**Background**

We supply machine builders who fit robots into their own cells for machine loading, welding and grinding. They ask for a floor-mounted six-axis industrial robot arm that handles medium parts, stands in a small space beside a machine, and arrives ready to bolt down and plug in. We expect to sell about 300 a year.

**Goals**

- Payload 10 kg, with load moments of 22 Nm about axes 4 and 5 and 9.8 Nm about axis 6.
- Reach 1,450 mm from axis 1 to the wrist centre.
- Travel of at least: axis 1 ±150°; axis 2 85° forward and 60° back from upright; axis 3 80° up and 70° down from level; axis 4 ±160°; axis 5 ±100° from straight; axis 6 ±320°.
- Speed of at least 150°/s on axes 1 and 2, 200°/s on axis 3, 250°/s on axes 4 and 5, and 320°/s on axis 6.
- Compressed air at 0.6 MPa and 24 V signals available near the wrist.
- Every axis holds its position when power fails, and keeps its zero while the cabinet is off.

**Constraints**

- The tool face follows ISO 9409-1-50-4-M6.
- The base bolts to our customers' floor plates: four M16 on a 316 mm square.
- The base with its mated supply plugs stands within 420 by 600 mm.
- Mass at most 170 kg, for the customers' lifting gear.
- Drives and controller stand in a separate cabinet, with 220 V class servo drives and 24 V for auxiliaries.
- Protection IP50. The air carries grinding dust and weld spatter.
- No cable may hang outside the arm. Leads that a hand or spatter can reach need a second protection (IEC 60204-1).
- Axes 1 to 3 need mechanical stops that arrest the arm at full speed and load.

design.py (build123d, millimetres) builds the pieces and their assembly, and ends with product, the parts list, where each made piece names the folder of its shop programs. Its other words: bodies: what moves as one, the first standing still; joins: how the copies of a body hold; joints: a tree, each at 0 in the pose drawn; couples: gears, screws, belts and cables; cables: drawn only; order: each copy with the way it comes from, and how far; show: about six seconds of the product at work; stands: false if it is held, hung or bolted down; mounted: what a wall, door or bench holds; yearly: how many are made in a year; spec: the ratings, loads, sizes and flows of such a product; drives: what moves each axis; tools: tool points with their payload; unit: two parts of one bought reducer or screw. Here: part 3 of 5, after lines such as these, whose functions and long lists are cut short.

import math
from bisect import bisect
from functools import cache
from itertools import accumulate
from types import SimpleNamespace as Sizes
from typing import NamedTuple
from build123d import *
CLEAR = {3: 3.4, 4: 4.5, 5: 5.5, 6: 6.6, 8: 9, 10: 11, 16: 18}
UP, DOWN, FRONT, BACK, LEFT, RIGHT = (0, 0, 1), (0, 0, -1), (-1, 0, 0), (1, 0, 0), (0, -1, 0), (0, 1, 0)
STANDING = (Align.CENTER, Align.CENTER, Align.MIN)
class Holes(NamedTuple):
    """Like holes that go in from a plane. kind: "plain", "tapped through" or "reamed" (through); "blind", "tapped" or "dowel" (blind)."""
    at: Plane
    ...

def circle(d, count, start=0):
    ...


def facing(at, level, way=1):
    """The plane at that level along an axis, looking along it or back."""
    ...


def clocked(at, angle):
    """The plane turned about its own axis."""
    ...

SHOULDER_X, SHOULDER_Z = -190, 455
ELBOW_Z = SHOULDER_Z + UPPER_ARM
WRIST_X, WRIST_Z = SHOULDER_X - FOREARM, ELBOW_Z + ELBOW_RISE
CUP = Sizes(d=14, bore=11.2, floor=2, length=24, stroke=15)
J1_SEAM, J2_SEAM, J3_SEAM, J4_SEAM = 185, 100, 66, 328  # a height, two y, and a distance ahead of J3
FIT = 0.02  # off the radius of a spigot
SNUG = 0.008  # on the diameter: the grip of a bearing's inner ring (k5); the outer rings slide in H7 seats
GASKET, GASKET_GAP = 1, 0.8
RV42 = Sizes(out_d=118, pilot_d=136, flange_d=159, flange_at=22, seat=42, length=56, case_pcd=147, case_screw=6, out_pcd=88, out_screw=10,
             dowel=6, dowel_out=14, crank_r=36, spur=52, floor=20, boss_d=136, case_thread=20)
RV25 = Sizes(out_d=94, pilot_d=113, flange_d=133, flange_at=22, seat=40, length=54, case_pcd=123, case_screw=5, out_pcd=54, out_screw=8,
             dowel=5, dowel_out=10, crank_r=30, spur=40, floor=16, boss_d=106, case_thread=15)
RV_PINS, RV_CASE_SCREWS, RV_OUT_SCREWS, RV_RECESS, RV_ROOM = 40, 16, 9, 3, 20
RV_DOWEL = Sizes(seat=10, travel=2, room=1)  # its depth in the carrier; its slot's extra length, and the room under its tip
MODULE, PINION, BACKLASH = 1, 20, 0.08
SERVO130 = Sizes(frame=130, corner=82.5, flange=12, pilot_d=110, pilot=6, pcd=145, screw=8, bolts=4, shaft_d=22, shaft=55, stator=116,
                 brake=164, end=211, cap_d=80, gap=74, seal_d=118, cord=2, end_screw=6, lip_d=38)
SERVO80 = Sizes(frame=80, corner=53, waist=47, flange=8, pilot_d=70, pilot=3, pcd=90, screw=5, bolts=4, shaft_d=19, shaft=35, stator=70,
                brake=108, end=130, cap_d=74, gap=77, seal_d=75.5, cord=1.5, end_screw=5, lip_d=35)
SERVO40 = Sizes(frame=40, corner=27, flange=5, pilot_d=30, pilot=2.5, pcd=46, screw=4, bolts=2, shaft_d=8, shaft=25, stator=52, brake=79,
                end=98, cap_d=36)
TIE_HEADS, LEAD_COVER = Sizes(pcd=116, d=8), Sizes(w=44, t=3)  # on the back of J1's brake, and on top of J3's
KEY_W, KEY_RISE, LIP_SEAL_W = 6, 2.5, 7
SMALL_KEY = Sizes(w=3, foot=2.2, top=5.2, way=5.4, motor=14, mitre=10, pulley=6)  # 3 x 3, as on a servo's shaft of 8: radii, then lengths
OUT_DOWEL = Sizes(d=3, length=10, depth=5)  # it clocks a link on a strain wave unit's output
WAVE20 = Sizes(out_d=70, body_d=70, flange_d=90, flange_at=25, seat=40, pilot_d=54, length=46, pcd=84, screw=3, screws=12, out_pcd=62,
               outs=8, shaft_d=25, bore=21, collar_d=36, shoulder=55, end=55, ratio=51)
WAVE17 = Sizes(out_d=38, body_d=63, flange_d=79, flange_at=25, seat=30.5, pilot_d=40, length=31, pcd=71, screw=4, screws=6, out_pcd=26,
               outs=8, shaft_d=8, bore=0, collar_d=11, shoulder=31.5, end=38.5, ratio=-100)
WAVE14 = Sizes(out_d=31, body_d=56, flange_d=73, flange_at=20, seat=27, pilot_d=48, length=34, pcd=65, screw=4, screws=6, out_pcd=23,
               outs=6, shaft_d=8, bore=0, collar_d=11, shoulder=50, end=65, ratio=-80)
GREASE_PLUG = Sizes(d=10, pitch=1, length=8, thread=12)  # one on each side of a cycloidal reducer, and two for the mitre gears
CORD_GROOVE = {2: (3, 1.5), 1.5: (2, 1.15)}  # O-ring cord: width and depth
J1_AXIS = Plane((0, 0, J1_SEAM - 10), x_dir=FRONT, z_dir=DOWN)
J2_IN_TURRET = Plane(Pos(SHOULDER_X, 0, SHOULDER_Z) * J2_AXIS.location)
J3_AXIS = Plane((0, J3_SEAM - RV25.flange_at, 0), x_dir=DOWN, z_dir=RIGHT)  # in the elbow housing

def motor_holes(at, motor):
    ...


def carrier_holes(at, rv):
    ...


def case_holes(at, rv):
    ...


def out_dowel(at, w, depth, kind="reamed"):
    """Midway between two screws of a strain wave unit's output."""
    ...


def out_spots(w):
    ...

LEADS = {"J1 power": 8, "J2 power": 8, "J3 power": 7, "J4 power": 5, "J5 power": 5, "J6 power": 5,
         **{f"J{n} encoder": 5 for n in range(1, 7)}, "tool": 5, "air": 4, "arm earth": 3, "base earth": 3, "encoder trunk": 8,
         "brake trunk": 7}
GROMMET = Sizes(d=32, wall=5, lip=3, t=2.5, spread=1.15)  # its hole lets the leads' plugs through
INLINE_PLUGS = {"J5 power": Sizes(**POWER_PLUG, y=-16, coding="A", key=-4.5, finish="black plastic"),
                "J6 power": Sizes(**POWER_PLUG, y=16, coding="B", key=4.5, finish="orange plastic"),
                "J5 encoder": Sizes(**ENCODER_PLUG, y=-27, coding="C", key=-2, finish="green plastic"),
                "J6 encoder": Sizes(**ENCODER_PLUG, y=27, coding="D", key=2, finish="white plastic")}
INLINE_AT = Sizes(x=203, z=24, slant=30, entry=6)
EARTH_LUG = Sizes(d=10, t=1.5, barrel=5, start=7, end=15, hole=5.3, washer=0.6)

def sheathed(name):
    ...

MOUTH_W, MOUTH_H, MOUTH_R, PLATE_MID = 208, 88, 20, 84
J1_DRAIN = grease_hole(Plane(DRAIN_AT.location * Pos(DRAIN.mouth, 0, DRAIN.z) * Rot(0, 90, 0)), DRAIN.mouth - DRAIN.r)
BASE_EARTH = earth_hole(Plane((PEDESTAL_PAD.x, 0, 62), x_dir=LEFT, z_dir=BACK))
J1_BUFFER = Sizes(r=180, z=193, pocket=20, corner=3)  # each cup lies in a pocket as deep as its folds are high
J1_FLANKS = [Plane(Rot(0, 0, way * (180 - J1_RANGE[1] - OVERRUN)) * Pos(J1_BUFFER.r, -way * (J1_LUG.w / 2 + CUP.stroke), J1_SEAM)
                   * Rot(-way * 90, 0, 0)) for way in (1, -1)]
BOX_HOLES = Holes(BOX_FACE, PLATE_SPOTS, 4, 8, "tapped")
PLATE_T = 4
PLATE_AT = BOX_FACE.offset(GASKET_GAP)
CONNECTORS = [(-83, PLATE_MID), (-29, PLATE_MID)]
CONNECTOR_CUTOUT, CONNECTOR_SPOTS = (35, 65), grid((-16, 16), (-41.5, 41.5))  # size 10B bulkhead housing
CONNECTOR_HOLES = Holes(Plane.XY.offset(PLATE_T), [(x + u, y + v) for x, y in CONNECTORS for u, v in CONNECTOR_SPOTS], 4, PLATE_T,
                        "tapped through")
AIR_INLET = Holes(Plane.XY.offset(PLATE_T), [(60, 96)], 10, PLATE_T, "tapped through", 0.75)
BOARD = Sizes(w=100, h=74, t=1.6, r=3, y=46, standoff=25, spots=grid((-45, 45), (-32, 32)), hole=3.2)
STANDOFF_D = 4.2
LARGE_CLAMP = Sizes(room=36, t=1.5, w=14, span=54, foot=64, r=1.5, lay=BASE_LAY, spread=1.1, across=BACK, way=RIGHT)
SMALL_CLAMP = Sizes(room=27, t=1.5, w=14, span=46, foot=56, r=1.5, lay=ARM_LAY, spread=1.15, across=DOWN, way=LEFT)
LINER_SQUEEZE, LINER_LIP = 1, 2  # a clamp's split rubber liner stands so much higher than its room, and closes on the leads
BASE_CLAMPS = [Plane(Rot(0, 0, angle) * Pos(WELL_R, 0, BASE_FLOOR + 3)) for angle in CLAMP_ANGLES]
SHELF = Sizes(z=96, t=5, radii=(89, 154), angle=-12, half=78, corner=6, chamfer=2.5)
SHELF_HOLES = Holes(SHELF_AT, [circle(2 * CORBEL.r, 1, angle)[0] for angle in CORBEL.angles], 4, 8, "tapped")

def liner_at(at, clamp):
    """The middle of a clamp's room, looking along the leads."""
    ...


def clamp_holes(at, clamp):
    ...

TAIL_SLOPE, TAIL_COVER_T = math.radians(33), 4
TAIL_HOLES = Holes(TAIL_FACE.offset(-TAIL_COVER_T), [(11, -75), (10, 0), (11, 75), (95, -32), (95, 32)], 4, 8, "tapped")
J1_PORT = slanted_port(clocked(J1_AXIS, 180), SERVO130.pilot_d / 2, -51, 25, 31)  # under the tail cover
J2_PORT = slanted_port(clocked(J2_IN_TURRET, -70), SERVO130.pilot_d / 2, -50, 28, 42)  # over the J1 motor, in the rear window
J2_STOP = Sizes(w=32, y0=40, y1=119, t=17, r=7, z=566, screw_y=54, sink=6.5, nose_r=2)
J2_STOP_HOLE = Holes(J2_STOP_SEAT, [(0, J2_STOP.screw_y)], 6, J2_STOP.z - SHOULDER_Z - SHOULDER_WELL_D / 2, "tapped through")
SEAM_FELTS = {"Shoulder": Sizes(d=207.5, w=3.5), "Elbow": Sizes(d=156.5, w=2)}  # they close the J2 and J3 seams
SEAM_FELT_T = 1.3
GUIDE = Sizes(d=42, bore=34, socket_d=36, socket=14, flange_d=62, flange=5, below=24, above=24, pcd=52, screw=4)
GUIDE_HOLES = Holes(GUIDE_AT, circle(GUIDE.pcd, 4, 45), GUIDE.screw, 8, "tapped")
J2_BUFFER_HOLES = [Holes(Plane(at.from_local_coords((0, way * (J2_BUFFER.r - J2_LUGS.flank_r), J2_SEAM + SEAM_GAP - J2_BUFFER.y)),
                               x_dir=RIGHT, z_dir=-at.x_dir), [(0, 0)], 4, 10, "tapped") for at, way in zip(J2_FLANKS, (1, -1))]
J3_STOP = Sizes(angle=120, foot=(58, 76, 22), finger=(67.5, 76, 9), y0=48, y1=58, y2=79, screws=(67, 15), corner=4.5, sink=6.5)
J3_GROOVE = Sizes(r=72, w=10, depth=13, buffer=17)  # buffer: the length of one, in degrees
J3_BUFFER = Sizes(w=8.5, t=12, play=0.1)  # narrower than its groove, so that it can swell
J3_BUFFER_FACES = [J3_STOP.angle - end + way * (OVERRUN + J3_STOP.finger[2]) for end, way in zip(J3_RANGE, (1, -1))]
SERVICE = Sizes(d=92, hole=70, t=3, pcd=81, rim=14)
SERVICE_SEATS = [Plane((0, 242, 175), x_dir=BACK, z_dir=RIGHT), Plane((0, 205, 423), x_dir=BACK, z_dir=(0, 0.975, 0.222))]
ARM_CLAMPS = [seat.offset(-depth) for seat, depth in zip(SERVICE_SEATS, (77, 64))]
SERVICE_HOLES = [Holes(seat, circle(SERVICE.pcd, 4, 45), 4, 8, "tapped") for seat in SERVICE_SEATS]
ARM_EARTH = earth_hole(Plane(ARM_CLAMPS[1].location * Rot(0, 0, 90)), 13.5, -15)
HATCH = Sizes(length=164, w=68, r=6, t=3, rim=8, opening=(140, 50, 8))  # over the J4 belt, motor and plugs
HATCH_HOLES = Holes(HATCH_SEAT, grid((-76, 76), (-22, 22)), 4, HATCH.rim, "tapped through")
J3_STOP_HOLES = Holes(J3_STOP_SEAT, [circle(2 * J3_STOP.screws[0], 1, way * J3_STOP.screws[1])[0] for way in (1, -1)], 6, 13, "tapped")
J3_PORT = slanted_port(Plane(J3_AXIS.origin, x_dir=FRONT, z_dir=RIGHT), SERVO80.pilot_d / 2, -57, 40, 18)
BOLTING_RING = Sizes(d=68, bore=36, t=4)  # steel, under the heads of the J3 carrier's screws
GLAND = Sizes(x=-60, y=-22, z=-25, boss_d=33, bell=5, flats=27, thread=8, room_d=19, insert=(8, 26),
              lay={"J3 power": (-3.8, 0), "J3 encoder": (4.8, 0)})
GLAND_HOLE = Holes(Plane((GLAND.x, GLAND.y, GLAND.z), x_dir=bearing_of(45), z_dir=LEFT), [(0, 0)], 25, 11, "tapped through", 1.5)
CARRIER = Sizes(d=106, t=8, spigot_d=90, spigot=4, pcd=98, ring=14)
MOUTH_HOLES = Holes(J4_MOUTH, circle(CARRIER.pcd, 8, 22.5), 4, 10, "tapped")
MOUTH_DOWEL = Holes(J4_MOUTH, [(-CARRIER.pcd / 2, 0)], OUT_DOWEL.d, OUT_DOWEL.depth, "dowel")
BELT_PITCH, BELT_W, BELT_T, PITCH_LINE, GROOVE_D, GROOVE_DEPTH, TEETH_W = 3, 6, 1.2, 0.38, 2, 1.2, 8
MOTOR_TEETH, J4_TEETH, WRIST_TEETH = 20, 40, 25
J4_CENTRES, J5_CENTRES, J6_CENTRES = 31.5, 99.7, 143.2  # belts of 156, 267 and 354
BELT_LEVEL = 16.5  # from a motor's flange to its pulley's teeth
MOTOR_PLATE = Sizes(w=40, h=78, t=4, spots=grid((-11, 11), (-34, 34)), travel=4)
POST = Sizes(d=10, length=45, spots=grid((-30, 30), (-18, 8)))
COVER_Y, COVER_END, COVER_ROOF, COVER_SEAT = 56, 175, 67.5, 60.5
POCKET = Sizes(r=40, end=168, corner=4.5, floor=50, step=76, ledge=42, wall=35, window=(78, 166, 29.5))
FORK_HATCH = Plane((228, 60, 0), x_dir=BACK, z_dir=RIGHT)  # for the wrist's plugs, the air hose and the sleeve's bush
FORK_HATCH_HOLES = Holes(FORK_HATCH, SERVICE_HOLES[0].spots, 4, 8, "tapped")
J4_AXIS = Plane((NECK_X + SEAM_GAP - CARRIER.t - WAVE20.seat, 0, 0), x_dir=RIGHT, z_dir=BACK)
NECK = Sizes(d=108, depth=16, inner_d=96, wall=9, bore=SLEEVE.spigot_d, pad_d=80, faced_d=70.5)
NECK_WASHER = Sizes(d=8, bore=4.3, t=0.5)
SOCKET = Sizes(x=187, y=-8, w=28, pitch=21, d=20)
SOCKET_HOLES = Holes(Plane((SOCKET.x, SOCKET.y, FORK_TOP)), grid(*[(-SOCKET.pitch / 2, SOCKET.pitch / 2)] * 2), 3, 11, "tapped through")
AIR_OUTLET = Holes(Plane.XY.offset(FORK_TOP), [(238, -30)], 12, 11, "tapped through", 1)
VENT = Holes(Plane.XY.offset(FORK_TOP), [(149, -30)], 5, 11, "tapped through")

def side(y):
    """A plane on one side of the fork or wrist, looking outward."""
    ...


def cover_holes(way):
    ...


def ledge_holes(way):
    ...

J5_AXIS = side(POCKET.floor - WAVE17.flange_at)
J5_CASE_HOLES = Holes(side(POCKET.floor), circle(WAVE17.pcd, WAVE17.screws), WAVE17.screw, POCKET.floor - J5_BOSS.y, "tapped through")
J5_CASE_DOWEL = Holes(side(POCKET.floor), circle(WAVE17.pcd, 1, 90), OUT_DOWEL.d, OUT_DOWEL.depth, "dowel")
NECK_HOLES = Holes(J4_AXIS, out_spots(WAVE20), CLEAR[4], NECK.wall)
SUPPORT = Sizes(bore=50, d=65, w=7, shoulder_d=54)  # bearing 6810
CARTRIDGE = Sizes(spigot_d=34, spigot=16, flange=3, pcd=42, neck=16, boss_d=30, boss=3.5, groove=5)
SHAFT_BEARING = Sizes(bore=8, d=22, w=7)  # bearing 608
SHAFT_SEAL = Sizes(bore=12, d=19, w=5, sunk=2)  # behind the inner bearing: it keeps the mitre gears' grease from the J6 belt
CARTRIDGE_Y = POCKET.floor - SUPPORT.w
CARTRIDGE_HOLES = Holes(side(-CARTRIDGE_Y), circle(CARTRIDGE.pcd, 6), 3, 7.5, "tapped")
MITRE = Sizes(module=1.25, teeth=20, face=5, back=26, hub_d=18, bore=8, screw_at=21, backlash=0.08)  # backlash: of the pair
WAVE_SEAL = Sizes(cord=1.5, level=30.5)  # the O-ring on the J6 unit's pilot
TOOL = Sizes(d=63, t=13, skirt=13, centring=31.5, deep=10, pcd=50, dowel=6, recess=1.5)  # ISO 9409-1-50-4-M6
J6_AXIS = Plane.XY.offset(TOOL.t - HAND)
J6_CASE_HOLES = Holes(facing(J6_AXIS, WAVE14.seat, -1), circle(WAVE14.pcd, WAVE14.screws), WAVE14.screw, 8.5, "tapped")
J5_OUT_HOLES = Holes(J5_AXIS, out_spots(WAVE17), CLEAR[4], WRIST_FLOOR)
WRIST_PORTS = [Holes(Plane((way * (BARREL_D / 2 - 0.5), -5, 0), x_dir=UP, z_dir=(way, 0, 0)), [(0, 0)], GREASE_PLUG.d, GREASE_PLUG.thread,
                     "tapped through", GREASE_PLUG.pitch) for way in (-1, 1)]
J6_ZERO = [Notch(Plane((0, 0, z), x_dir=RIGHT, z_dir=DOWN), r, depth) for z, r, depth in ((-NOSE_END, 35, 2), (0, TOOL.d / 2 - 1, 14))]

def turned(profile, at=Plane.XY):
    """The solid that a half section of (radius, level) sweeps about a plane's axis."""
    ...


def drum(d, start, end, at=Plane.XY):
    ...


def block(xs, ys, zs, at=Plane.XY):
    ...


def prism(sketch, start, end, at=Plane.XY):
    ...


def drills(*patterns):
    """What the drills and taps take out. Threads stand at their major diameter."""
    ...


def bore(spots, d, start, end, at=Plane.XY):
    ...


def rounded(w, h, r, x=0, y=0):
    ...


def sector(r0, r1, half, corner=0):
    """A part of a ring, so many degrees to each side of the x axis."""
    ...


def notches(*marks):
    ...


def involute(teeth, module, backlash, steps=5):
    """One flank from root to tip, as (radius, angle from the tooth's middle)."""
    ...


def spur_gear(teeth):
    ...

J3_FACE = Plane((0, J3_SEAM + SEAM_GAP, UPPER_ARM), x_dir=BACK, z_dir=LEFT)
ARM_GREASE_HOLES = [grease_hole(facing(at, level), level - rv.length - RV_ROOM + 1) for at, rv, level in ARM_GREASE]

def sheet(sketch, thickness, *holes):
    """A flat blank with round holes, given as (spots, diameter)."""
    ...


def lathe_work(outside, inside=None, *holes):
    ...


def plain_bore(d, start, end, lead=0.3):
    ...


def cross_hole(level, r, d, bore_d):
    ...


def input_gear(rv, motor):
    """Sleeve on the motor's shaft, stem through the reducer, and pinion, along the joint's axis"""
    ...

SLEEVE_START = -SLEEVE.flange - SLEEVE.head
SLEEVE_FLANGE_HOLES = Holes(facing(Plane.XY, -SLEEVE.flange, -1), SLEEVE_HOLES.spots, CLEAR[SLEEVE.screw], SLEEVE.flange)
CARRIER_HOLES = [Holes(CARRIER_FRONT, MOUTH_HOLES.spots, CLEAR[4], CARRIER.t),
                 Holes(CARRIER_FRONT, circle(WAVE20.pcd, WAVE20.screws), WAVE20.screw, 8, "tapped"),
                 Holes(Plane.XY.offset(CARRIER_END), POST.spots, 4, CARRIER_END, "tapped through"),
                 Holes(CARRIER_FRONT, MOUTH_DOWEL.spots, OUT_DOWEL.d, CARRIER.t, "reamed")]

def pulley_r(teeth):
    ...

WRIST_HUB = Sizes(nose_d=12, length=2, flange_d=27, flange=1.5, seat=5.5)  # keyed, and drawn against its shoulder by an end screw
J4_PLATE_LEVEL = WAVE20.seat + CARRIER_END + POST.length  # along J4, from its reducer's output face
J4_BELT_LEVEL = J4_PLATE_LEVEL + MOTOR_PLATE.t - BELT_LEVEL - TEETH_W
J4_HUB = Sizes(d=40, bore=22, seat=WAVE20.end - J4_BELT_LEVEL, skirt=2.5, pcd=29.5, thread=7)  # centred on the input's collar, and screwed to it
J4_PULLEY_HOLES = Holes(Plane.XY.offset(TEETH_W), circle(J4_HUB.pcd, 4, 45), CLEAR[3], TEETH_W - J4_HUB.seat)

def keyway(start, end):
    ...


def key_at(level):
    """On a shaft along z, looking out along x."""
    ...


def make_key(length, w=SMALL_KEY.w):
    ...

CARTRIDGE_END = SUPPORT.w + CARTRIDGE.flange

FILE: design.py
CARTRIDGE_TOP = CARTRIDGE_END + CARTRIDGE.boss
JOURNAL_R, SEAT_R = (SUPPORT.bore + SNUG) / 2, SHAFT_BEARING.d / 2
SHOULDERS = SHAFT_BEARING.w - CARTRIDGE.spigot, CARTRIDGE_TOP - SHAFT_BEARING.w
CARTRIDGE_OUTSIDE = [(CARTRIDGE.spigot_d / 2 - 0.5, -CARTRIDGE.spigot), (CARTRIDGE.spigot_d / 2 - FIT, 0.5 - CARTRIDGE.spigot),
                     (CARTRIDGE.spigot_d / 2 - FIT, 0), (JOURNAL_R - 0.3, 0), (JOURNAL_R, 0.3),
                     (JOURNAL_R, SUPPORT.w), (SUPPORT.shoulder_d / 2, SUPPORT.w), (SUPPORT.shoulder_d / 2, CARTRIDGE_END),
                     (CARTRIDGE.boss_d / 2, CARTRIDGE_END), (CARTRIDGE.boss_d / 2, CARTRIDGE_TOP)]
SEAL_FLOOR, SEAL_R = SHOULDERS[0] + SHAFT_SEAL.sunk + SHAFT_SEAL.w, SHAFT_SEAL.d / 2
CARTRIDGE_INSIDE = [(SEAT_R + 0.3, -CARTRIDGE.spigot), (SEAT_R, 0.3 - CARTRIDGE.spigot), (SEAT_R, SHOULDERS[0]), (SEAL_R + 0.3, SHOULDERS[0]),
                    (SEAL_R, SHOULDERS[0] + 1), (SEAL_R, SEAL_FLOOR), (CARTRIDGE.neck / 2, SEAL_FLOOR), (CARTRIDGE.neck / 2, SHOULDERS[1] - 1),
                    (SEAL_R, SHOULDERS[1] - 1), (SEAL_R, SHOULDERS[1]), (SEAT_R, SHOULDERS[1]),
                    (SEAT_R, CARTRIDGE_TOP - 0.3), (SEAT_R + 0.3, CARTRIDGE_TOP)]
CARTRIDGE_FLANGE_HOLES = Holes(Plane.XY.offset(CARTRIDGE_END), CARTRIDGE_HOLES.spots, CLEAR[CARTRIDGE_HOLES.d], CARTRIDGE_END)


def spigot_groove(d, level):
    """For an O-ring that keeps the mitre gears' grease in."""
    w, deep = CORD_GROOVE[WAVE_SEAL.cord]
    return turned([(d / 2 - deep, level - w / 2), (d, level - w / 2), (d, level + w / 2), (d / 2 - deep, level + w / 2)])


def make_bearing_housing():
    with BuildPart() as housing:
        add(lathe_work(CARTRIDGE_OUTSIDE, CARTRIDGE_INSIDE, CARTRIDGE_FLANGE_HOLES))
        add(spigot_groove(CARTRIDGE.spigot_d, -CARTRIDGE.groove), mode=Mode.SUBTRACT)
    return housing.part


PULLEY_SEAT = POCKET.ledge + BELT_LEVEL + WRIST_HUB.seat
KEY_LEVELS = Sizes(mitre=MITRE.back - 0.5 - SMALL_KEY.mitre / 2, pulley=PULLEY_SEAT - 1.3 - SMALL_KEY.pulley / 2)  # from the wrist centre
CROSS_SHAFT = Sizes(r=SHAFT_BEARING.bore / 2 - 0.005, start=12, end=PULLEY_SEAT - 0.5, collar_d=SHAFT_SEAL.bore, lead=(0.7, 2),
                    collar=[CARTRIDGE_Y + level for level in SHOULDERS],
                    keys=[(KEY_LEVELS.mitre, SMALL_KEY.mitre), (KEY_LEVELS.pulley, SMALL_KEY.pulley)])
CROSS_SHAFT_OUTSIDE = [(CROSS_SHAFT.r - 0.5, CROSS_SHAFT.start), (CROSS_SHAFT.r, CROSS_SHAFT.start + 0.5), (CROSS_SHAFT.r, CROSS_SHAFT.collar[0]),
                       (CROSS_SHAFT.collar_d / 2, CROSS_SHAFT.collar[0]), (CROSS_SHAFT.collar_d / 2, CROSS_SHAFT.collar[1] - CROSS_SHAFT.lead[1]),
                       (CROSS_SHAFT.collar_d / 2 - CROSS_SHAFT.lead[0], CROSS_SHAFT.collar[1]), (CROSS_SHAFT.r, CROSS_SHAFT.collar[1]),
                       (CROSS_SHAFT.r, CROSS_SHAFT.end - 0.3), (CROSS_SHAFT.r - 0.3, CROSS_SHAFT.end)]
CROSS_JOURNAL = Sizes(d=SHAFT_BEARING.bore + SNUG, start=CARTRIDGE_Y - CARTRIDGE.spigot,
                      end=CARTRIDGE_Y + CARTRIDGE_TOP)  # tight in both bearings; the ends slide


def end_hole(level):
    return Holes(Plane.XY.offset(level), [(0, 0)], 3, 8, "tapped")


def make_cross_shaft():
    with BuildPart() as shaft:
        add([lathe_work(CROSS_SHAFT_OUTSIDE), drum(CROSS_JOURNAL.d, CROSS_JOURNAL.start, CROSS_JOURNAL.end)])
        add([*[key_at(level) * make_key(length) for level, length in CROSS_SHAFT.keys], *drills(end_hole(CROSS_SHAFT.end))],
            mode=Mode.SUBTRACT)
    return shaft.part


# Mitre gear, bought: the apex of its pitch cone is the origin, its hub lies below
MITRE_CONE = MITRE.module * MITRE.teeth / math.sqrt(2)
MITRE_TOE = 1 - MITRE.face / MITRE_CONE


def mitre_point(height, share=1.0):
    """(radius, level) of a place on the back cone, so high over the pitch cone, moved toward the apex to that share."""
    return (share * (MITRE_CONE + height) / math.sqrt(2), -share * (MITRE_CONE - height) / math.sqrt(2))


MITRE_OUTSIDE = [(6, -MITRE.back), (6, 1 - MITRE.back), (MITRE.hub_d / 2, 1 - MITRE.back), (MITRE.hub_d / 2, -16), mitre_point(-3.5),
                 mitre_point(MITRE.module), mitre_point(MITRE.module, MITRE_TOE), mitre_point(-2.5, MITRE_TOE)]
MITRE_INSIDE = plain_bore(MITRE.bore, -MITRE.back, MITRE_OUTSIDE[-1][1])
MITRE_SCREW = cross_hole(-MITRE.screw_at, MITRE.hub_d / 2, 4, MITRE.bore)


def mitre_gap(share):
    """Corners of one tooth space about +x, on the back cone's tangent plane, moved toward the apex to that share."""
    virtual = MITRE.teeth * math.sqrt(2)
    flank = [(r, math.pi / virtual - a) for r, a in involute(virtual, MITRE.module, MITRE.backlash / 2, 4)]
    half = [(r * math.cos(a) - MITRE_CONE, r * math.sin(a)) for r, a in flank]
    half.append((half[-1][0] + 0.5, half[-1][1] + 0.3))
    return [(x, share * y, z) for height, y in [(h, -w) for h, w in half[::-1]] + half for x, z in [mitre_point(height, share)]]


def make_mitre_gear():
    with BuildPart() as gear:
        add(lathe_work(MITRE_OUTSIDE, MITRE_INSIDE, MITRE_SCREW))
        add(keyway(-MITRE.back, 0), mode=Mode.SUBTRACT)
        space = Solid.make_loft([Wire.make_polygon(mitre_gap(share)) for share in (1.05, MITRE_TOE - 0.05)], True)
        with PolarLocations(0, MITRE.teeth, 180 / MITRE.teeth):
            add(space, mode=Mode.SUBTRACT)
    return gear.part


# Tool flange, ISO 9409-1-50-4-M6: its face lies on z = 0
TOOL_TOP = TOOL.t + TOOL.recess + TOOL.skirt
TOOL_OUTSIDE = [(TOOL.d / 2 - 0.5, 0), (TOOL.d / 2, 0.5), (TOOL.d / 2, TOOL_TOP - 0.3), (TOOL.d / 2 - 0.3, TOOL_TOP)]
TOOL_INSIDE = [(TOOL.centring / 2 + 0.5, 0), (TOOL.centring / 2, 0.5), (TOOL.centring / 2, TOOL.deep), (6, TOOL.deep), (6, TOOL.t),
               (WAVE14.out_d / 2, TOOL.t), (WAVE14.out_d / 2, TOOL.t + TOOL.recess - 0.3),
               (WAVE14.out_d / 2 + 0.3, TOOL.t + TOOL.recess), (WAVE14.body_d / 2 + 0.7, TOOL.t + TOOL.recess),
               (WAVE14.body_d / 2 + 0.7, TOOL_TOP)]
TOOL_FACE = facing(Plane.XY, 0, -1)
TOOL_HOLES = [Holes(TOOL_FACE, circle(TOOL.pcd, 4, 45), 6, 9, "tapped"), Holes(TOOL_FACE, [(TOOL.pcd / 2, 0)], TOOL.dowel, 8, "dowel"),
              Holes(TOOL_FACE.offset(-TOOL.deep), out_spots(WAVE14), CLEAR[4], TOOL.t - TOOL.deep),
              out_dowel(TOOL_FACE.offset(-TOOL.deep), WAVE14, TOOL.t - TOOL.deep)]


def make_tool_flange():
    with BuildPart() as flange:
        add(lathe_work(TOOL_OUTSIDE, TOOL_INSIDE, *TOOL_HOLES))
        add(notches(J6_ZERO[1]), mode=Mode.SUBTRACT)
    return flange.part


# ---- Stops
CUP_OUTSIDE = [(CUP.d / 2, 0), (CUP.d / 2, CUP.length)]


def make_cup(hole=0):
    """Its floor lies on z = 0."""
    return lathe_work(CUP_OUTSIDE, [(hole / 2, 0), (hole / 2, CUP.floor), (CUP.bore / 2, CUP.floor), (CUP.bore / 2, CUP.length)])


def make_j1_buffer():
    """It is bonded into its pocket by its rim."""
    return make_cup()


def make_j2_buffer():
    """It is screwed to its lug through its floor"""
    return make_cup(CLEAR[4])


def j2_stop_plan():
    s = J2_STOP
    with BuildSketch(mode=Mode.PRIVATE) as plan:
        with Locations((0, (s.y0 + s.y1) / 2)):
            Rectangle(s.w, s.y1 - s.y0)
        fillet(plan.vertices().group_by(Axis.Y)[0], s.r)
        fillet(plan.vertices().group_by(Axis.Y)[-1], s.nose_r)
    return plan.sketch


def make_j2_stop():
    s = J2_STOP
    with BuildPart() as stop:
        extrude(j2_stop_plan(), s.t, dir=UP)
        chamfer(stop.edges().group_by(Axis.Z)[-1], 1)
        with Locations((0, s.screw_y, s.t)):
            CounterBoreHole(CLEAR[6] / 2, 5.5, s.sink)
    return stop.part


J3_FOOT_T, J3_STOP_H = J3_STOP.y1 - J3_STOP.y0, J3_STOP.y2 - J3_STOP.y0


def make_j3_stop():
    """A foot and a finger, both curved about J3"""
    with BuildPart() as stop:
        extrude(sector(*J3_STOP.foot, J3_STOP.corner), J3_FOOT_T, dir=UP)
        extrude(sector(*J3_STOP.finger, 1), J3_STOP_H, dir=UP)
        with Locations(*[(x, y, J3_FOOT_T) for x, y in J3_STOP_HOLES.spots]):
            CounterBoreHole(CLEAR[6] / 2, 5.5, J3_STOP.sink)
    return stop.part


# ---- Bought: cycloidal reducers. The carrier's output face lies on z = 0
def rv_races(rv):
    return [(9, 19), (rv.length - 13, rv.length - 3)]


def make_rv_case(rv):
    r, out, (front, rear) = rv.pilot_d / 2 - FIT, rv.flange_d / 2, rv_races(rv)
    groove = rv.seat + 5
    outside = [(r - 0.5, 4), (r, 4.5), (r, rv.flange_at), (out, rv.flange_at), (out, rv.seat), (r, rv.seat), (r, groove),
               (r - 1.5, groove), (r - 1.5, groove + 2.8), (r, groove + 2.8), (r, rv.length - 1), (r - 1, rv.length)]
    race, pins = rv.pilot_d / 2 - 6, rv.pilot_d / 2 - 10
    inside = [(race, 4), (race, front[1]), (pins, front[1]), (pins, rear[0]), (race, rear[0]), (race, rear[1]), (pins, rear[1]),
              (pins, rv.length)]
    with BuildPart() as case:
        add(lathe_work(outside, inside))
        add(bore(case_holes(Plane.XY, rv).spots, CLEAR[rv.case_screw], 0, rv.length), mode=Mode.SUBTRACT)
        add(bore(circle(2 * pins + 1, RV_PINS), 4, front[1] + 2, rear[0] - 2))  # ring pins
    return case.part


def rv_out_holes(rv):
    return Holes(TOOL_FACE, circle(rv.out_pcd, RV_OUT_SCREWS), rv.out_screw, 16, "tapped through")


def make_rv_carrier(rv):
    r, (front, rear) = rv.pilot_d / 2 - 12, rv_races(rv)
    with BuildPart() as carrier:
        add(turned([(0, 0), (rv.out_d / 2 - 0.5, 0), (rv.out_d / 2 - FIT, 0.5), (rv.out_d / 2 - FIT, 3.5), (r, 3.5), (r, front[0]),
                    (r - 4, front[0]), (r - 4, front[1]), (r, front[1]), (r, front[1] + 2), (0, front[1] + 2)]))
        add(bore(circle(2 * rv.crank_r, 3, 60), 16, front[1], rear[0]))
        add(turned([(0, rear[0] - 2), (r, rear[0] - 2), (r, rear[0]), (r - 4, rear[0]), (r - 4, rear[1]), (r, rear[1]), (r, rv.length),
                    (0, rv.length)]))
        add([*bore(circle(2 * rv.crank_r, 3), 12.1, 18.2, rv.length + 1), drum(rv.crank_r - 6, -1, rv.length + 1),
             *drills(rv_out_holes(rv)), *bore([(-rv.out_pcd / 2, 0)], rv.dowel, 0, RV_DOWEL.seat)], mode=Mode.SUBTRACT)
    return carrier.part


DISC_GAP = 0.5


def rv_disc_t(rv):
    front, rear = rv_races(rv)
    return (rear[0] - front[1] - 4) / 2


def make_rv_disc(rv):
    """A cycloid disc, its lobes undrawn"""
    return sheet(Face(Wire.make_circle(rv.pilot_d / 2 - 11.7)), rv_disc_t(rv) - DISC_GAP, ([(0, 0)], rv.crank_r - 6),
                 (circle(2 * rv.crank_r, 3), 20.2), (circle(2 * rv.crank_r, 3, 60), 16))


def make_rv_crank(rv):
    """A crankshaft with its two eccentrics and its spur gear."""
    start, t = rv_races(rv)[0][1] + 2, rv_disc_t(rv)
    with BuildPart() as crank:
        add(drum(12, 18.5, rv.length + 2))
        add([*bore([(1, 0)], 18, start + 0.05, start + t), *bore([(-1, 0)], 18, start + t, start + 2 * t - 0.05)])
        extrude(Pos(0, 0, rv.length + 1) * spur_gear(rv.spur), 8, dir=UP)
    return crank.part


def make_rv_bearing(rv):
    r = rv.pilot_d / 2
    return lathe_work([(r - 6.5, 0), (r - 6, 0.5), (r - 6, 9.4), (r - 6.5, 9.9)], plain_bore(2 * (r - 15.95), 0, 9.9, 0.5))


def make_rv_seal(rv):
    r = rv.pilot_d / 2
    return turned([(r - 6, 4), (r - 6, 9), (r - 7.5, 9), (r - 7.5, 5.5), (r - 10, 5.5), (r - 11, 8.5), (r - 11.97, 8), (r - 11, 4)])


# ---- Bought: servo motors. The flange lies on z = 0, the shaft points to +z, the plugs to +x
def motor_spots(m):
    return circle(m.pcd, m.bolts, 45)


def motor_section(m, notched=True, ribbed=False):
    with BuildSketch(mode=Mode.PRIVATE) as section:
        Rectangle(m.frame, m.frame)
        across = 2 * (m.waist if notched and m is SERVO80 else m.corner)
        Rectangle(across, across, rotation=45, mode=Mode.INTERSECT)
        if notched:
            with PolarLocations(m.pcd / 2 + 10, 4, 45):
                SlotCenterToCenter(20, 1.75 * m.screw + 1, mode=Mode.SUBTRACT)
        if ribbed:
            with PolarLocations(m.frame / 2, 4):
                with GridLocations(1, 15, 1, 5):
                    Rectangle(8, 6, mode=Mode.SUBTRACT)
    return section.sketch


def make_stator(m, ribbed=False):
    with BuildPart() as stator:
        extrude(motor_section(m, False), m.flange, dir=DOWN)
        extrude(Pos(0, 0, -m.flange) * motor_section(m, True, ribbed), m.stator - m.flange, dir=DOWN)
        add(turned([(0, 0), (m.pilot_d / 2 - FIT, 0), (m.pilot_d / 2 - FIT, m.pilot - 0.5), (m.pilot_d / 2 - 0.5, m.pilot), (0, m.pilot)]))
        add([drum(m.shaft_d + 0.1, -m.stator, m.pilot), drum(0.5 * m.frame + 1, -0.85 * m.stator, -0.2 * m.stator),
             *bore(motor_spots(m), CLEAR[m.screw], -m.flange, 0)], mode=Mode.SUBTRACT)
        if m.frame > SERVO40.frame:
            add(drum(m.lip_d, m.pilot - LIP_SEAL_W, m.pilot), mode=Mode.SUBTRACT)
    return stator.part


def make_lip_seal(d, shaft_d, back, front):
    """It is open toward +z."""
    r, shaft = d / 2, shaft_d / 2
    case = min(1.5, (r - shaft) / 4)
    return turned([(r, back), (r, front), (r - case, front), (r - case, back + case), (shaft + 1.6 * case, back + case), (shaft + case, front - 1),
                   (shaft + 0.03, front - 2), (shaft + 0.6 * case, back)])


def make_oil_seal(m):
    """It keeps the reducer's grease out of the motor."""
    return make_lip_seal(m.lip_d, m.shaft_d, m.pilot - LIP_SEAL_W, m.pilot)


def socket_level(m):
    return -m.stator - 0.15 * m.frame


def brake_level(m):
    return -(m.stator + m.brake) / 2


def make_brake(m, ribbed=False):
    """The brake's housing, which carries the power socket."""
    with BuildPart() as brake:
        extrude(Pos(0, 0, -m.stator) * motor_section(m, ribbed or m is not SERVO130, ribbed), m.brake - m.stator, dir=DOWN)
        side, level = m.frame / 2, socket_level(m)
        if m is SERVO130:
            add([block((side - 5, side + 16), (-19, 19), (level - 19, level + 19)),
                 drum(22, side + 16, side + 23, Plane((0, 0, level), x_dir=RIGHT, z_dir=BACK))])
            add(bore(motor_spots(m), 14, -m.brake, -m.stator), mode=Mode.SUBTRACT)  # for the flange's screws and their driver
        else:
            add(block((side, 1.3 * side), (-0.4 * side, 0.4 * side), (level - 0.3 * side, level + 0.3 * side)))
        if ribbed:
            add(bore(circle(TIE_HEADS.pcd, 4, 45), TIE_HEADS.d, -m.brake - TIE_HEADS.d, -m.brake))
        if m is SERVO80:
            add(block((-side - LEAD_COVER.t, -side), (-LEAD_COVER.w / 2, LEAD_COVER.w / 2), (-m.brake, -m.stator)))
        add([drum(m.shaft_d + 0.1, -m.brake, -m.stator), drum(0.6 * m.frame + 1, brake_level(m) - 2.2, brake_level(m) + 2.2)],
            mode=Mode.SUBTRACT)
    return brake.part


def encoder_level(m):
    return -m.end + 0.3 * (m.end - m.brake)


def make_encoder(m, ribbed=False):
    r, level = m.cap_d / 2, encoder_level(m)
    with BuildPart() as encoder:
        with Locations((0, 0, -m.end)):
            Cylinder(r, m.end - m.brake, align=STANDING)
        fillet(encoder.edges().sort_by(Axis.Z)[0], r / 8)
        if ribbed:
            add(bore(circle(m.cap_d + 1, 36, 5), 4, -m.end, -m.brake), mode=Mode.SUBTRACT)
        if m is SERVO130:
            add([drum(m.cap_d + 20, -m.brake - 18, -m.brake), block((0, r + 17), (-17, 17), (-m.end, -m.brake - 18)),
                 drum(18, r, r + 38, Plane((0, 0, level), x_dir=RIGHT, z_dir=BACK))])
        else:
            add(block((0, 0.65 * m.frame), (-0.16 * m.frame, 0.16 * m.frame), (-m.end, 2 * level + m.end if m is SERVO80 else -m.brake)))
        if m.frame == SERVO40.frame:
            add(block((m.frame / 2, 0.65 * m.frame), (-6, 6), (-m.brake, 11 - m.brake)))
        add([drum(m.shaft_d + 0.1, -m.brake - 6, -m.brake), drum(0.6 * m.cap_d, -m.brake - 11, -m.brake - 6)], mode=Mode.SUBTRACT)
    return encoder.part


def make_rotor(m):
    """Shaft with its key, magnet core, brake disc and code disc."""
    r, level = m.shaft_d / 2 - 0.005, brake_level(m)
    with BuildPart() as rotor:
        add(turned([(0, -m.brake - 9), (r, -m.brake - 9), (r, m.shaft - 0.5), (r - 0.5, m.shaft), (0, m.shaft)]))
        add([drum(0.5 * m.frame, 0.05 - 0.85 * m.stator, -0.05 - 0.2 * m.stator), drum(0.6 * m.frame, level - 2, level + 2),
             drum(0.5 * m.cap_d, -m.brake - 9, -m.brake - 8)])
        if m.shaft_d > 10:
            add(block((r - 3, r + KEY_RISE), (0.01 - KEY_W / 2, KEY_W / 2 - 0.01), (m.shaft - 1.3 * m.shaft_d, m.shaft - 6)))
            add(drum(m.end_screw, m.shaft - 18, m.shaft), mode=Mode.SUBTRACT)
        else:
            add(key_at(m.shaft - 2 - SMALL_KEY.motor / 2) * make_key(SMALL_KEY.motor, SMALL_KEY.w - 0.02))
    return rotor.part


def make_power_plug(reach):
    """A screwed elbow plug along +x; its outlet points to +z."""
    along = Plane.YZ
    with BuildPart() as plug:
        add(turned([(11, 0), (14.5, 0), (14.5, 14), (12, 15), *([(12, 22), (14, 22), (14, 34), (11.5, 36)] if reach > 50 else []),
                    (11.5, reach), (0, reach), (0, 6), (11, 6)], along))
        with Locations((reach, 0, 0)):
            Sphere(12)
        add(turned([(0, 0), (11, 0), (11, 16), (13, 16), (13, 26), (8, 30), (0, 30)], Plane((reach, 0, 0))))
    return plug.part


LONG_PLUG, SHORT_PLUG, PLUG_AT = 70, 30, SERVO130.frame / 2 + 17


# ---- Bought: strain wave units. The output face lies on z = 0, the input shaft points to +z
def make_wave_case(w):
    """The fixed flange with the outer ring of the crossed-roller bearing."""
    r, flange, pilot, room = w.body_d / 2 - FIT, w.flange_d / 2, w.pilot_d / 2 - FIT, w.out_d / 2 + 2
    rear = [(flange, w.flange_at), (flange, w.seat), (pilot, w.seat), (pilot, w.length - 0.3), (pilot - 0.3, w.length),
            (w.shaft_d / 2 + 0.05, w.length), (w.shaft_d / 2 + 0.05, w.seat - 2.5)]
    if w.bore:
        front = [(room, w.seat - 2.5), (room, w.flange_at + 9), (room + 2, w.flange_at + 9), (room + 2, w.flange_at + 3),
                 (room - 1.95, w.flange_at + 3), (room - 1.95, w.flange_at)]
    else:
        front = [(room - 1.95, w.seat - 2.5), (room - 1.95, 12), (room + 2, 12), (room + 2, 6), (room - 1.95, 6), (room - 1.95, 2.5),
                 (r - 0.5, 2.5), (r, 3), (r, w.flange_at)]
    with BuildPart() as case:
        add(turned(rear + front))
        add(bore(circle(w.pcd, w.screws), CLEAR[w.screw], 0, w.seat + 1), mode=Mode.SUBTRACT)
        if w is WAVE17:
            add(bore(J5_CASE_DOWEL.spots, OUT_DOWEL.d, w.flange_at, w.seat), mode=Mode.SUBTRACT)
        if w is WAVE14:
            add(spigot_groove(w.pilot_d, WAVE_SEAL.level), mode=Mode.SUBTRACT)
    return case.part


def wave_out_holes(w):
    return Holes(TOOL_FACE, out_spots(w), 4, 8.5, "tapped through")


def make_wave_output(w):
    """The output hub with the bearing's inner ring and the toothed cup, its teeth undrawn"""
    r, race = w.out_d / 2 - FIT, w.flange_at + 3 if w.bore else 6
    wall, inner = 9 if w.bore else 1, w.shaft_d / 2 + 0.5 if w.bore else 0
    with BuildPart() as output:
        add(turned([(inner, 0), (r - 0.3, 0), (r, 0.3), (r, race + 0.05), (r + 3.97, race + 0.05), (r + 3.97, race + 5.95),
                    (r, race + 5.95), (r, w.seat - 3), (r - wall, w.seat - 3), (r - wall, 11), (inner, 11)]))
        add(drills(wave_out_holes(w), out_dowel(TOOL_FACE, w, OUT_DOWEL.depth)), mode=Mode.SUBTRACT)
    return output.part


J4_INPUT_HOLES = Holes(Plane.XY.offset(WAVE20.end), J4_PULLEY_HOLES.spots, 3, J4_HUB.thread, "tapped through")
J5_KEY, J6_KEY = (KEY_LEVELS.pulley - J5_AXIS.origin.Y, SMALL_KEY.pulley), (-KEY_LEVELS.mitre - J6_AXIS.origin.Z, SMALL_KEY.mitre)


def make_wave_generator(w, *holes, key=None):
    r, cam, inner = w.shaft_d / 2 - 0.005, w.out_d / 2 - (9.1 if w.bore else 1.1), w.bore / 2
    start, collar = 2 if w.bore else 12, w.collar_d / 2 - 0.005
    stub = [(collar, w.shoulder), (r, w.shoulder), (r, w.end - 0.3), (r - 0.3, w.end)] if key else [(collar, w.end - 0.3), (collar - 0.3, w.end)]
    with BuildPart() as generator:
        add(turned([(inner, start), (r, start), (r, w.seat - 11), (cam, w.seat - 11), (cam, w.seat - 2.55), (r, w.seat - 2.55),
                    (r, w.length + 0.05), (collar, w.length + 0.05), *stub, (inner, w.end)]))
        add([*drills(*holes), *([key_at(key[0]) * make_key(key[1])] if key else [])], mode=Mode.SUBTRACT)
    return generator.part


# ---- Bought: belts, bearings, seals, fasteners
def make_belt(teeth, centres):
    """Round a pulley at the origin and a motor pulley along +x. The teeth show on the free spans."""
    a, b = pulley_r(teeth), pulley_r(MOTOR_TEETH)
    lean = math.asin((a - b) / centres)
    touch = lambda x, r, way: (x + r * math.sin(lean), way * r * math.cos(lean))
    with BuildPart() as belt:
        with BuildSketch(Plane.XY.offset((TEETH_W - BELT_W) / 2)):
            for grow, mode in ((BELT_T, Mode.ADD), (0, Mode.SUBTRACT)):
                with BuildLine():
                    ThreePointArc(touch(0, a + grow, 1), (-a - grow, 0), touch(0, a + grow, -1))
                    Line(touch(0, a + grow, -1), touch(centres, b + grow, -1))
                    ThreePointArc(touch(centres, b + grow, -1), (centres + b + grow, 0), touch(centres, b + grow, 1))
                    Line(touch(centres, b + grow, 1), touch(0, a + grow, 1))
                make_face(mode=mode)
            with Locations(*[(x + run * math.cos(lean), y - way * run * math.sin(lean)) for way in (1, -1) for x, y in [touch(0, a, way)]
                             for run in range(9, int(centres) - 6, BELT_PITCH)]):
                Circle(0.9)
        extrude(amount=BELT_W)
    return belt.part


def make_bearing_ring(b, outer):
    r, (near, far) = b.bore / 2 + (b.d - b.bore) * 0.16, (b.w / 2 - 1.5, b.w / 2 + 1.5)
    if outer:
        return turned([(r + 0.05, 0.1), (b.d / 2 - 2.2, 0.1), (b.d / 2 - 2.2, 0), (b.d / 2 - 0.3, 0), (b.d / 2, 0.3),
                       (b.d / 2, b.w - 0.3), (b.d / 2 - 0.3, b.w), (b.d / 2 - 2.2, b.w), (b.d / 2 - 2.2, b.w - 0.1),
                       (r + 0.05, b.w - 0.1), (r + 0.05, far - 0.03), (r - 0.75, far - 0.03), (r - 0.75, near + 0.03), (r + 0.05, near + 0.03)])
    return lathe_work([(r, 0), (r, near), (r - 0.8, near), (r - 0.8, far), (r, far), (r, b.w)], plain_bore(b.bore, 0, b.w))


def make_o_ring(d, cord):
    return Solid.make_torus(d / 2, cord / 2)


HEADS = {3: (5.5, 2.5), 4: (7, 3), 5: (8.5, 4), 6: (10, 5), 8: (13, 6), 10: (16, 8)}


def hexagon(af, start, end):
    return Solid.extrude(Face(Wire.make_polygon([(x, y, start) for x, y in circle(af / math.cos(math.pi / 6), 6)])), (0, 0, end - start))


@cache
def make_screw(kind, d, length):
    (head, key), r, tip = HEADS[d], d / 2, min(0.12 * d, 0.6)
    shank = [(0, -length), (r - tip, -length), (r, tip - length)]
    top, key, head = {"ISO4762": (d, key, [(r, 0), (head / 2, 0), (head / 2, 0.9 * d), (0.45 * head, d)]),
                      "ISO7380": (0.55 * d, 0.65 * d, [(r, 0), (0.95 * d, 0), (0.95 * d, 0.08 * d), (0.86 * d, 0.22 * d), (0.39 * d, 0.55 * d)]),
                      "ISO10642": (0, 0.62 * d, [(r, -0.62 * d), (1.12 * d, 0)]),
                      "ISO4026": (0, r, [(r, 0)])}[kind]
    return turned([*shank, *head, (0, top)]) - hexagon(key, top - 0.45 * d, top)


def make_dowel(d, length):
    return lathe_work([(0.4 * d, 0), (d / 2, 0.1 * d), (d / 2, length - 0.1 * d), (0.4 * d, length)])


def make_plug(d):
    """A screw plug with a collar."""
    return turned([(0, -8), (d / 2 - 0.5, -8), (d / 2, -7.5), (d / 2, 0), (d / 2 + 2, 0), (d / 2 + 2, 2), (d / 2 + 1.5, 2.5),
                   (0, 2.5)]) - hexagon(5, -3, 2.5)


def make_grease_plug():
    """A taper plug, which seals in its thread."""
    r, tip = GREASE_PLUG.d / 2, -GREASE_PLUG.length
    return turned([(0, tip), (r - 0.5, tip), (r, tip + 0.5), (r, -0.3), (r - 0.3, 0), (0, 0)]) - hexagon(5, -4, 0)


def lead_holes(lay, spread):
    return [Pos(u * spread, v * spread) * drum(LEADS[name], -12, 12) for name, (u, v) in lay.items()]


def make_grommet(d, lay=None):
    """It snaps into a wall: a blank membrane, or a plug that grips each lead in a hole of its own. Its slits are undrawn"""
    r, g = d / 2, GROMMET
    inside = [(0, g.wall + 1)] if lay else [(r - 2, g.wall + 1), (r - 2, 0), (0, 0)]
    plug = turned([(0, -g.t), (r + g.lip, -g.t), (r + g.lip, 0), (r, 0), (r, g.wall), (r + 1, g.wall), (r - 0.5, g.wall + 1), *inside])
    return plug - lead_holes(lay, g.spread) if lay else plug


def make_bush(b, lay):
    """A split plug that grips each lead in a hole of its own. Its slits are undrawn"""
    return turned([(0, -b.length), (b.d / 2 - 1, -b.length), (b.d / 2, 1 - b.length), (b.d / 2, 0), (b.flange_d / 2, 0),
                   (b.flange_d / 2, b.flange), (0, b.flange)]) - lead_holes(lay, b.spread)


def make_liner(c):
    """It fills a clamp, between two lips, and grips each lead in a hole of its own. Its slits are undrawn"""
    with BuildPart() as liner:
        add(prism(rounded(c.room, c.room + LINER_SQUEEZE, c.r + 1, 0, (c.room + LINER_SQUEEZE) / 2), -c.w / 2, c.w / 2, Plane.XZ))
        add([s for y in (-c.w / 2 - LINER_LIP, c.w / 2)
             for s in prism(rounded(c.room + 2 * c.t, c.room + c.t, c.r + 1, 0, (c.room + c.t) / 2), y, y + LINER_LIP, Plane.XZ)])
        add([liner_at(Plane.XY, c) * hole for hole in lead_holes(c.lay, c.spread)], mode=Mode.SUBTRACT)
    return liner.part


def make_gland():
    """Body, cap nut and two-hole insert, drawn as one"""
    g, (start, end), r = GLAND, GLAND.insert, GLAND_HOLE.d / 2
    with BuildPart() as gland:
        add(turned([(0, -g.thread), (r - 1, -g.thread), (r, 1 - g.thread), (r, end - 4), (r - 2.5, end), (0, end)]))
        add([hexagon(g.flats, 0, 4), hexagon(g.flats, start, end - 6)])
        add([drum(g.room_d, -g.thread, start), *[s for name, spot in g.lay.items() for s in bore([spot], sheathed(name), start, end)]],
            mode=Mode.SUBTRACT)
    return gland.part


def make_flat_ring(d, bore_d, t):
    return turned([(bore_d / 2, 0), (d / 2, 0), (d / 2, t), (bore_d / 2, t)])


def make_seam_felt(name):
    f = SEAM_FELTS[name]
    return make_flat_ring(f.d + f.w, f.d - f.w, SEAM_FELT_T)


def make_lead_plug(name):
    """A plug latched in its socket, along z, with the way of its coding key; drawn as one"""
    p = INLINE_PLUGS[name]
    half = p.length / 2
    with BuildPart() as plug:
        extrude(rounded(p.w, p.t, 1.5), half, both=True)
        add(block((p.w / 2 - 1, p.w / 2 + 1.5), (-2, 2), (-5, 5)))
        add([block((p.key - 0.8, p.key + 0.8), (p.t / 2 - 1, p.t), (-5, 5)),
             *[drum(LEADS[name], way * (half - INLINE_AT.entry), way * half) for way in (1, -1)]], mode=Mode.SUBTRACT)
    return plug.part


def make_earth_lug():
    """A crimped ring; its barrel points to +x."""
    e = EARTH_LUG
    barrel = Plane((0, 0, e.barrel / 2), x_dir=RIGHT, z_dir=BACK)
    with BuildPart() as lug:
        add([drum(e.d, 0, e.t), block((0, e.start + 1), (-2, 2), (0, e.t)), drum(e.barrel, e.start, e.end, barrel)])
        add([drum(e.hole, 0, e.t), drum(LEADS["arm earth"], e.start + 2, e.end, barrel)], mode=Mode.SUBTRACT)
    return lug.part


def make_toothed_washer():
    """Pressed flat, its teeth undrawn"""
    e = EARTH_LUG
    return drum(e.d, e.t, e.t + e.washer) - drum(e.hole, 0, 2 * e.t)


def make_standoff():
    return lathe_work([(STANDOFF_D / 2, 0), (STANDOFF_D / 2, BOARD.standoff)], [(1.5, 0), (1.5, BOARD.standoff)])

# ---- Bought: connectors and air fittings. The panel's face lies on z = 0
CONNECTOR = Sizes(w=43, h=73, flange=93, t=4, housing=29, hood=41, gland=38, insert=18, frame=(31, 61, 8))


def make_connector_housing():
    c = CONNECTOR
    with BuildPart() as housing:
        extrude(rounded(c.w, c.flange, 4), c.t)
        extrude(rounded(c.w, c.h, 5), c.housing)
        # the insert, in the frame that the leads' screens are clamped to
        extrude(rounded(*c.frame[:2], 3), -c.insert - c.frame[2])
        extrude(Pos(0, 0, -c.insert) * rounded(c.frame[0] - 2, c.frame[1] - 2, 2), -c.frame[2], mode=Mode.SUBTRACT)
        add(bore(CONNECTOR_SPOTS, CLEAR[4], -1, c.t), mode=Mode.SUBTRACT)
        for way in (1, -1):  # two locking levers
            with BuildSketch(mode=Mode.PRIVATE) as lever:
                Polygon(*[(way * y, z) for y, z in [(12, 14), (24, 8), (53, 15), (54, 24), (36, 27), (27, 41), (17, 39)]][::way], align=None)
                fillet(lever.vertices(), 3)
            add([*prism(lever.sketch, c.w / 2, c.w / 2 + 2, Plane.YZ), *prism(lever.sketch, -c.w / 2 - 2, -c.w / 2, Plane.YZ),
                 *bore([(way * 50, 20)], 6, -c.w / 2, c.w / 2, Plane.YZ), *bore([(way * 52.5, 20)], 13, -11, 11, Plane.YZ),
                 *bore([(way * 20, 15)], 8, -c.w / 2 - 4, c.w / 2 + 4, Plane.YZ)])
    return housing.part


def make_connector_hood():
    c = CONNECTOR
    top = c.housing + c.hood
    with BuildPart() as hood:
        extrude(Pos(0, 0, c.housing) * rounded(c.w, c.h, 5), c.hood, taper=1.5)
        fillet(hood.edges().group_by(Axis.Z)[-1], 3)
        add([turned([(7, top), (12, top), (12, top + c.gland - 6), (11, top + c.gland - 2), (9, top + c.gland), (7, top + c.gland)]),
             hexagon(26, top, top + 4) - drum(14, top, top + 4),
             hexagon(25, top + 16, top + 30) - drum(14, top, top + 30)])
    return hood.part


def make_air_inlet():
    """A push-in bulkhead union."""
    with BuildPart() as inlet:
        add([hexagon(19, 0, 5), drum(18, 5, 18), drum(AIR_INLET.d, -15, 0)])
        add([drum(8, 8, 18), drum(3, -15, 8)], mode=Mode.SUBTRACT)
    return inlet.part


def make_air_distributor():
    ports = circle(21, 4, 20)
    with BuildPart() as distributor:
        add([hexagon(29, 0, 5), drum(AIR_OUTLET.d, -14, 0), *bore(ports, 10, 5, 8), *bore(ports, 8, 8, 11)])
        add([drum(4, -14, 3.5), drum(23, 1.5, 3.5), *bore(ports, 4, 3, 11)], mode=Mode.SUBTRACT)
    return distributor.part


def make_vent_elbow():
    with BuildPart() as vent:
        add([hexagon(9, 0, 3), drum(VENT.d, -5, 0), drum(8, 3, 10), drum(9, -17, 4, Plane((0, 0, 8), x_dir=RIGHT, z_dir=BACK))])
        add([drum(2.5, -5, 8), drum(4, -17, 0, Plane((0, 0, 8), x_dir=RIGHT, z_dir=BACK))], mode=Mode.SUBTRACT)
    return vent.part


def make_tool_socket():
    with BuildPart() as socket:
        extrude(rounded(SOCKET.w, SOCKET.w, 3), 3)
        add([drum(22, 3, 14), drum(SOCKET.d - 0.3, -12, 0)])
        add([drum(17, 5, 14), *bore(SOCKET_HOLES.spots, CLEAR[3], 0, 3)], mode=Mode.SUBTRACT)
        add(bore(circle(11, 9) + circle(4, 3), 1, 5, 11))
    return socket.part


# ---- Where everything stands
ARM, ELBOW, WRIST = Pos(SHOULDER_X, 0, SHOULDER_Z), Pos(SHOULDER_X, 0, ELBOW_Z), Pos(WRIST_X, 0, WRIST_Z)


def within(place, at):
    return Plane(place * at.location)


def spots(holes, above=0, place=Pos()):
    return [place * p for p in holes.places(above)]


J1, J2, J3 = J1_AXIS, J2_IN_TURRET, within(ELBOW, J3_AXIS)
J4, J5, J6 = (within(WRIST, at) for at in (J4_AXIS, J5_AXIS, J6_AXIS))
LARGE_JOINTS = [J1, J2]
M1, M2, M3 = J1.offset(-SERVO130.gap), J2.offset(-SERVO130.gap), J3.offset(-SERVO80.gap)
M4 = Plane(J4.from_local_coords((0, -J4_CENTRES, J4_PLATE_LEVEL + MOTOR_PLATE.t)), x_dir=UP, z_dir=FRONT)
M5 = Plane((WRIST_X + J5_CENTRES, POCKET.ledge, WRIST_Z), x_dir=UP, z_dir=RIGHT)
M6 = Plane((WRIST_X + J6_CENTRES, -POCKET.ledge, WRIST_Z), x_dir=UP, z_dir=LEFT)
CROSS = Plane((WRIST_X, 0, WRIST_Z), x_dir=DOWN, z_dir=LEFT)
CARTRIDGE_AT = within(WRIST, side(-CARTRIDGE_Y))
CARRIER_AT = J4.offset(WAVE20.seat)
MOTOR_PULLEYS = [at.offset(BELT_LEVEL) for at in (M4, M5, M6)]
J4_PULLEY = J4.offset(J4_BELT_LEVEL)
WRIST_PULLEYS = [within(WRIST, side(POCKET.ledge + BELT_LEVEL)), CROSS.offset(POCKET.ledge + BELT_LEVEL)]
MITRE_CLOCK = 180 / MITRE.teeth  # a tooth of one gear meets a gap of the other
MITRES = [facing(CROSS, 0, -1), clocked(within(WRIST, Plane.XY), MITRE_CLOCK)]
COVER_PLACES = [WRIST, WRIST * Rot(180, 0, 0)]
PLUGS = [M1.location * Pos(PLUG_AT, 0, socket_level(SERVO130)) * Rot(90, 0, 0), M2.location * Pos(PLUG_AT, 0, socket_level(SERVO130))]
PLATE = PLATE_AT.location
BOARD_AT = Plane(PLATE_AT.from_local_coords((BOARD.y, PLATE_MID, PLATE_T - BOARD.standoff)), x_dir=LEFT, z_dir=FRONT)
EARTH_LUGS = [*spots(BASE_EARTH), *spots(ARM_EARTH, 0, ARM)]
GREASE_PLUGS = [place * h.at.offset(GREASE_PLUG.thread - h.depth).location
                for place, holes in ((Pos(), [J1_DRAIN, J1_PORT, J2_PORT]), (ARM, ARM_GREASE_HOLES), (ELBOW, [J3_PORT]), (WRIST, WRIST_PORTS))
                for h in holes]
SERVICE_PLACES = [*[within(ARM, at) for at in SERVICE_SEATS], within(WRIST, FORK_HATCH)]
SLEEVE_AT = J4.offset(-NECK.wall)
SLEEVE_BUSH_AT = facing(SLEEVE_AT, SLEEVE_START, -1)
J1_BUFFERS = [facing(at.shift_origin(at.origin + Vector(0, 0, J1_BUFFER.z - J1_SEAM)), CUP.stroke, -1) for at in J1_FLANKS]
J2_BUFFERS = [within(ARM, holes.at) for holes in J2_BUFFER_HOLES]
J3_BUFFERS = [ARM * J3_FACE.location * Rot(0, 0, angle) * Pos(0, 0, flip * J3_BUFFER.t - J3_GROOVE.depth) * Rot(180 * flip, 0, 0)
              for flip, angle in enumerate(J3_BUFFER_FACES)]
WRIST_DOWELS = [*[at.location * Pos(-w.out_pcd / 2, 0, OUT_DOWEL.depth - OUT_DOWEL.length) for at, w in ((J4, WAVE20), (J5, WAVE17), (J6, WAVE14))],
                *spots(MOUTH_DOWEL, -OUT_DOWEL.depth, ELBOW), *spots(J5_CASE_DOWEL, -OUT_DOWEL.depth, WRIST)]
LEAD_PLUGS = {name: Plane(WRIST * Pos(INLINE_AT.x, p.y, INLINE_AT.z) * Rot(0, INLINE_AT.slant - 90, 0)) for name, p in INLINE_PLUGS.items()}
CONNECTOR_PLACES = [PLATE * Pos(x, y, PLATE_T) for x, y in CONNECTORS]


def crank_places(at, rv):
    """Three crankshafts, each turned so that its spur gear meshes with the pinion."""
    return [at.location * Pos(x, y) * Rot(0, 0, a + 180 + 180 / rv.spur + a % (360 / PINION) * PINION / rv.spur) for a in (0, 120, 240)
            for x, y in circle(2 * rv.crank_r, 1, a)]


def set_screw(at, hole, length):
    """Its tip stands on the key."""
    return spots(hole, SMALL_KEY.top + length - hole.at.origin.X, at.location)


def joint_screws(n, at, rv, motor, case_body, carrier_body, sizes, ring=0):
    return {f"J{n} case": (sizes[0], case_body, spots(case_holes(at, rv), rv.seat - rv.flange_at)),
            f"J{n} carrier": (sizes[1], carrier_body,
                              [facing(at, -rv.floor - ring, -1).location * Pos(x, y) for x, y in carrier_holes(at, rv).spots]),
            f"J{n} motor": (sizes[2], carrier_body, spots(motor_holes(at, motor), motor.flange)),
            f"J{n} gear": (sizes[3], f"J{n} rotor", [at.offset(input_gear(rv, motor).teeth[1]).location])}


def small_motor_screws(at):
    return [at.location * Pos(x, y, -SERVO40.flange) * Rot(180, 0, 0) for x, y in motor_spots(SERVO40)]


def behind(holes, place):
    """Screw heads at the far end of plain holes."""
    return [place * p * Rot(180, 0, 0) for p in holes.places(-holes.depth)]


# Cap screws are of grade 12.9. All but those of the covers and the earth lugs go in with thread locker, the grease plugs with sealant
FASTENERS = {  # group: standard part, the body that carries it, places
    **joint_screws(1, J1, RV42, SERVO130, "base", "turret", ["ISO4762 M6x35", "ISO4762 M10x35", "ISO4762 M8x25", "ISO4762 M6x100"]),
    **joint_screws(2, J2, RV42, SERVO130, "upper arm", "turret", ["ISO4762 M6x35", "ISO4762 M10x35", "ISO4762 M8x25", "ISO4762 M6x100"]),
    **joint_screws(3, J3, RV25, SERVO80, "upper arm", "elbow", ["ISO4762 M5x30", "ISO4762 M8x35", "ISO4762 M5x16", "ISO4762 M5x120"],
                   BOLTING_RING.t),
    "plate": ("ISO7380 M4x10", "base", spots(BOX_HOLES, GASKET_GAP + PLATE_T)),
    "connectors": ("ISO7380 M4x8", "base", spots(CONNECTOR_HOLES, CONNECTOR.t, PLATE)),
    "board": ("ISO7380 M3x8", "base", [BOARD_AT.location * Pos(x, y, BOARD.t) for x, y in BOARD.spots]),
    "base clamps": ("ISO7380 M4x8", "base", [p for at in BASE_CLAMPS for p in spots(clamp_holes(at, LARGE_CLAMP), LARGE_CLAMP.t)]),
    "shelf": ("ISO7380 M4x10", "base", spots(SHELF_HOLES, SHELF.t)),
    "base earth": ("ISO7380 M5x8", "base", spots(BASE_EARTH, EARTH_LUG.t + EARTH_LUG.washer)),
    "arm earth": ("ISO7380 M5x8", "upper arm", spots(ARM_EARTH, EARTH_LUG.t + EARTH_LUG.washer, ARM)),
    "guide": ("ISO4762 M4x10", "turret", spots(GUIDE_HOLES, GUIDE.flange)),
    "tail": ("ISO10642 M4x10", "turret", spots(TAIL_HOLES, TAIL_COVER_T)),
    "J2 stop": ("ISO4762 M6x20", "turret", spots(J2_STOP_HOLE, J2_STOP.t - J2_STOP.sink)),
    **{f"J2 buffer {k}": ("ISO7380 M4x10", "upper arm", spots(holes, CUP.floor, ARM)) for k, holes in enumerate(J2_BUFFER_HOLES, 1)},
    "J3 stop": ("ISO4762 M6x14", "elbow", spots(J3_STOP_HOLES, J3_FOOT_T - J3_STOP.sink, ELBOW)),
    **{f"arm clamp {k + 1}": ("ISO7380 M4x8", "upper arm", spots(clamp_holes(at, SMALL_CLAMP), SMALL_CLAMP.t, ARM))
       for k, at in enumerate(ARM_CLAMPS)},
    **{f"service {k + 1}": ("ISO7380 M4x10", "upper arm", spots(holes, GASKET_GAP + SERVICE.t, ARM)) for k, holes in enumerate(SERVICE_HOLES)},
    "service 3": ("ISO7380 M4x10", "fork", spots(FORK_HATCH_HOLES, GASKET_GAP + SERVICE.t, WRIST)),
    "hatch": ("ISO7380 M4x10", "elbow", spots(HATCH_HOLES, GASKET_GAP + HATCH.t, ELBOW)),
    "J4 mouth": ("ISO4762 M4x16", "elbow", spots(MOUTH_HOLES, CARRIER.t, ELBOW)),
    "J4 case": ("ISO4762 M3x20", "elbow", spots(CARRIER_HOLES[1], WAVE20.seat - WAVE20.flange_at, CARRIER_AT.location)),
    "J4 posts": ("ISO4762 M4x60", "elbow", spots(CARRIER_HOLES[2], POST.length + MOTOR_PLATE.t, CARRIER_AT.location)),
    "J4 output": ("ISO4762 M4x16", "fork", [p * Pos(0, 0, NECK_WASHER.t) for p in behind(NECK_HOLES, WRIST)]),
    "sleeve": ("ISO4762 M3x10", "fork", spots(SLEEVE_FLANGE_HOLES, 0, SLEEVE_AT.location)),
    **{f"J{n} motor": ("ISO4762 M4x10", carrier, small_motor_screws(at))
       for n, at, carrier in ((4, M4, "elbow"), (5, M5, "fork"), (6, M6, "fork"))},
    **{f"J{n} plate": ("ISO4762 M4x10", "fork", spots(ledge_holes(way), MOTOR_PLATE.t, WRIST)) for n, way in ((5, 1), (6, -1))},
    **{f"cover {k + 1}": ("ISO4762 M3x10", "fork", spots(cover_holes(way), COVER_SEAT - COVER_Y, WRIST)) for k, way in enumerate((1, -1))},
    "socket": ("ISO7380 M3x8", "fork", spots(SOCKET_HOLES, 3, WRIST)),
    "J5 case": ("ISO4762 M4x14", "fork", spots(J5_CASE_HOLES, WAVE17.seat - WAVE17.flange_at, WRIST)),
    "J5 output": ("ISO4762 M4x12", "wrist", behind(J5_OUT_HOLES, WRIST)),
    "cartridge": ("ISO4762 M3x16", "wrist", spots(CARTRIDGE_HOLES, CARTRIDGE_END, WRIST)),
    "J6 case": ("ISO4762 M4x14", "wrist", spots(J6_CASE_HOLES, WAVE14.seat - WAVE14.flange_at, WRIST)),
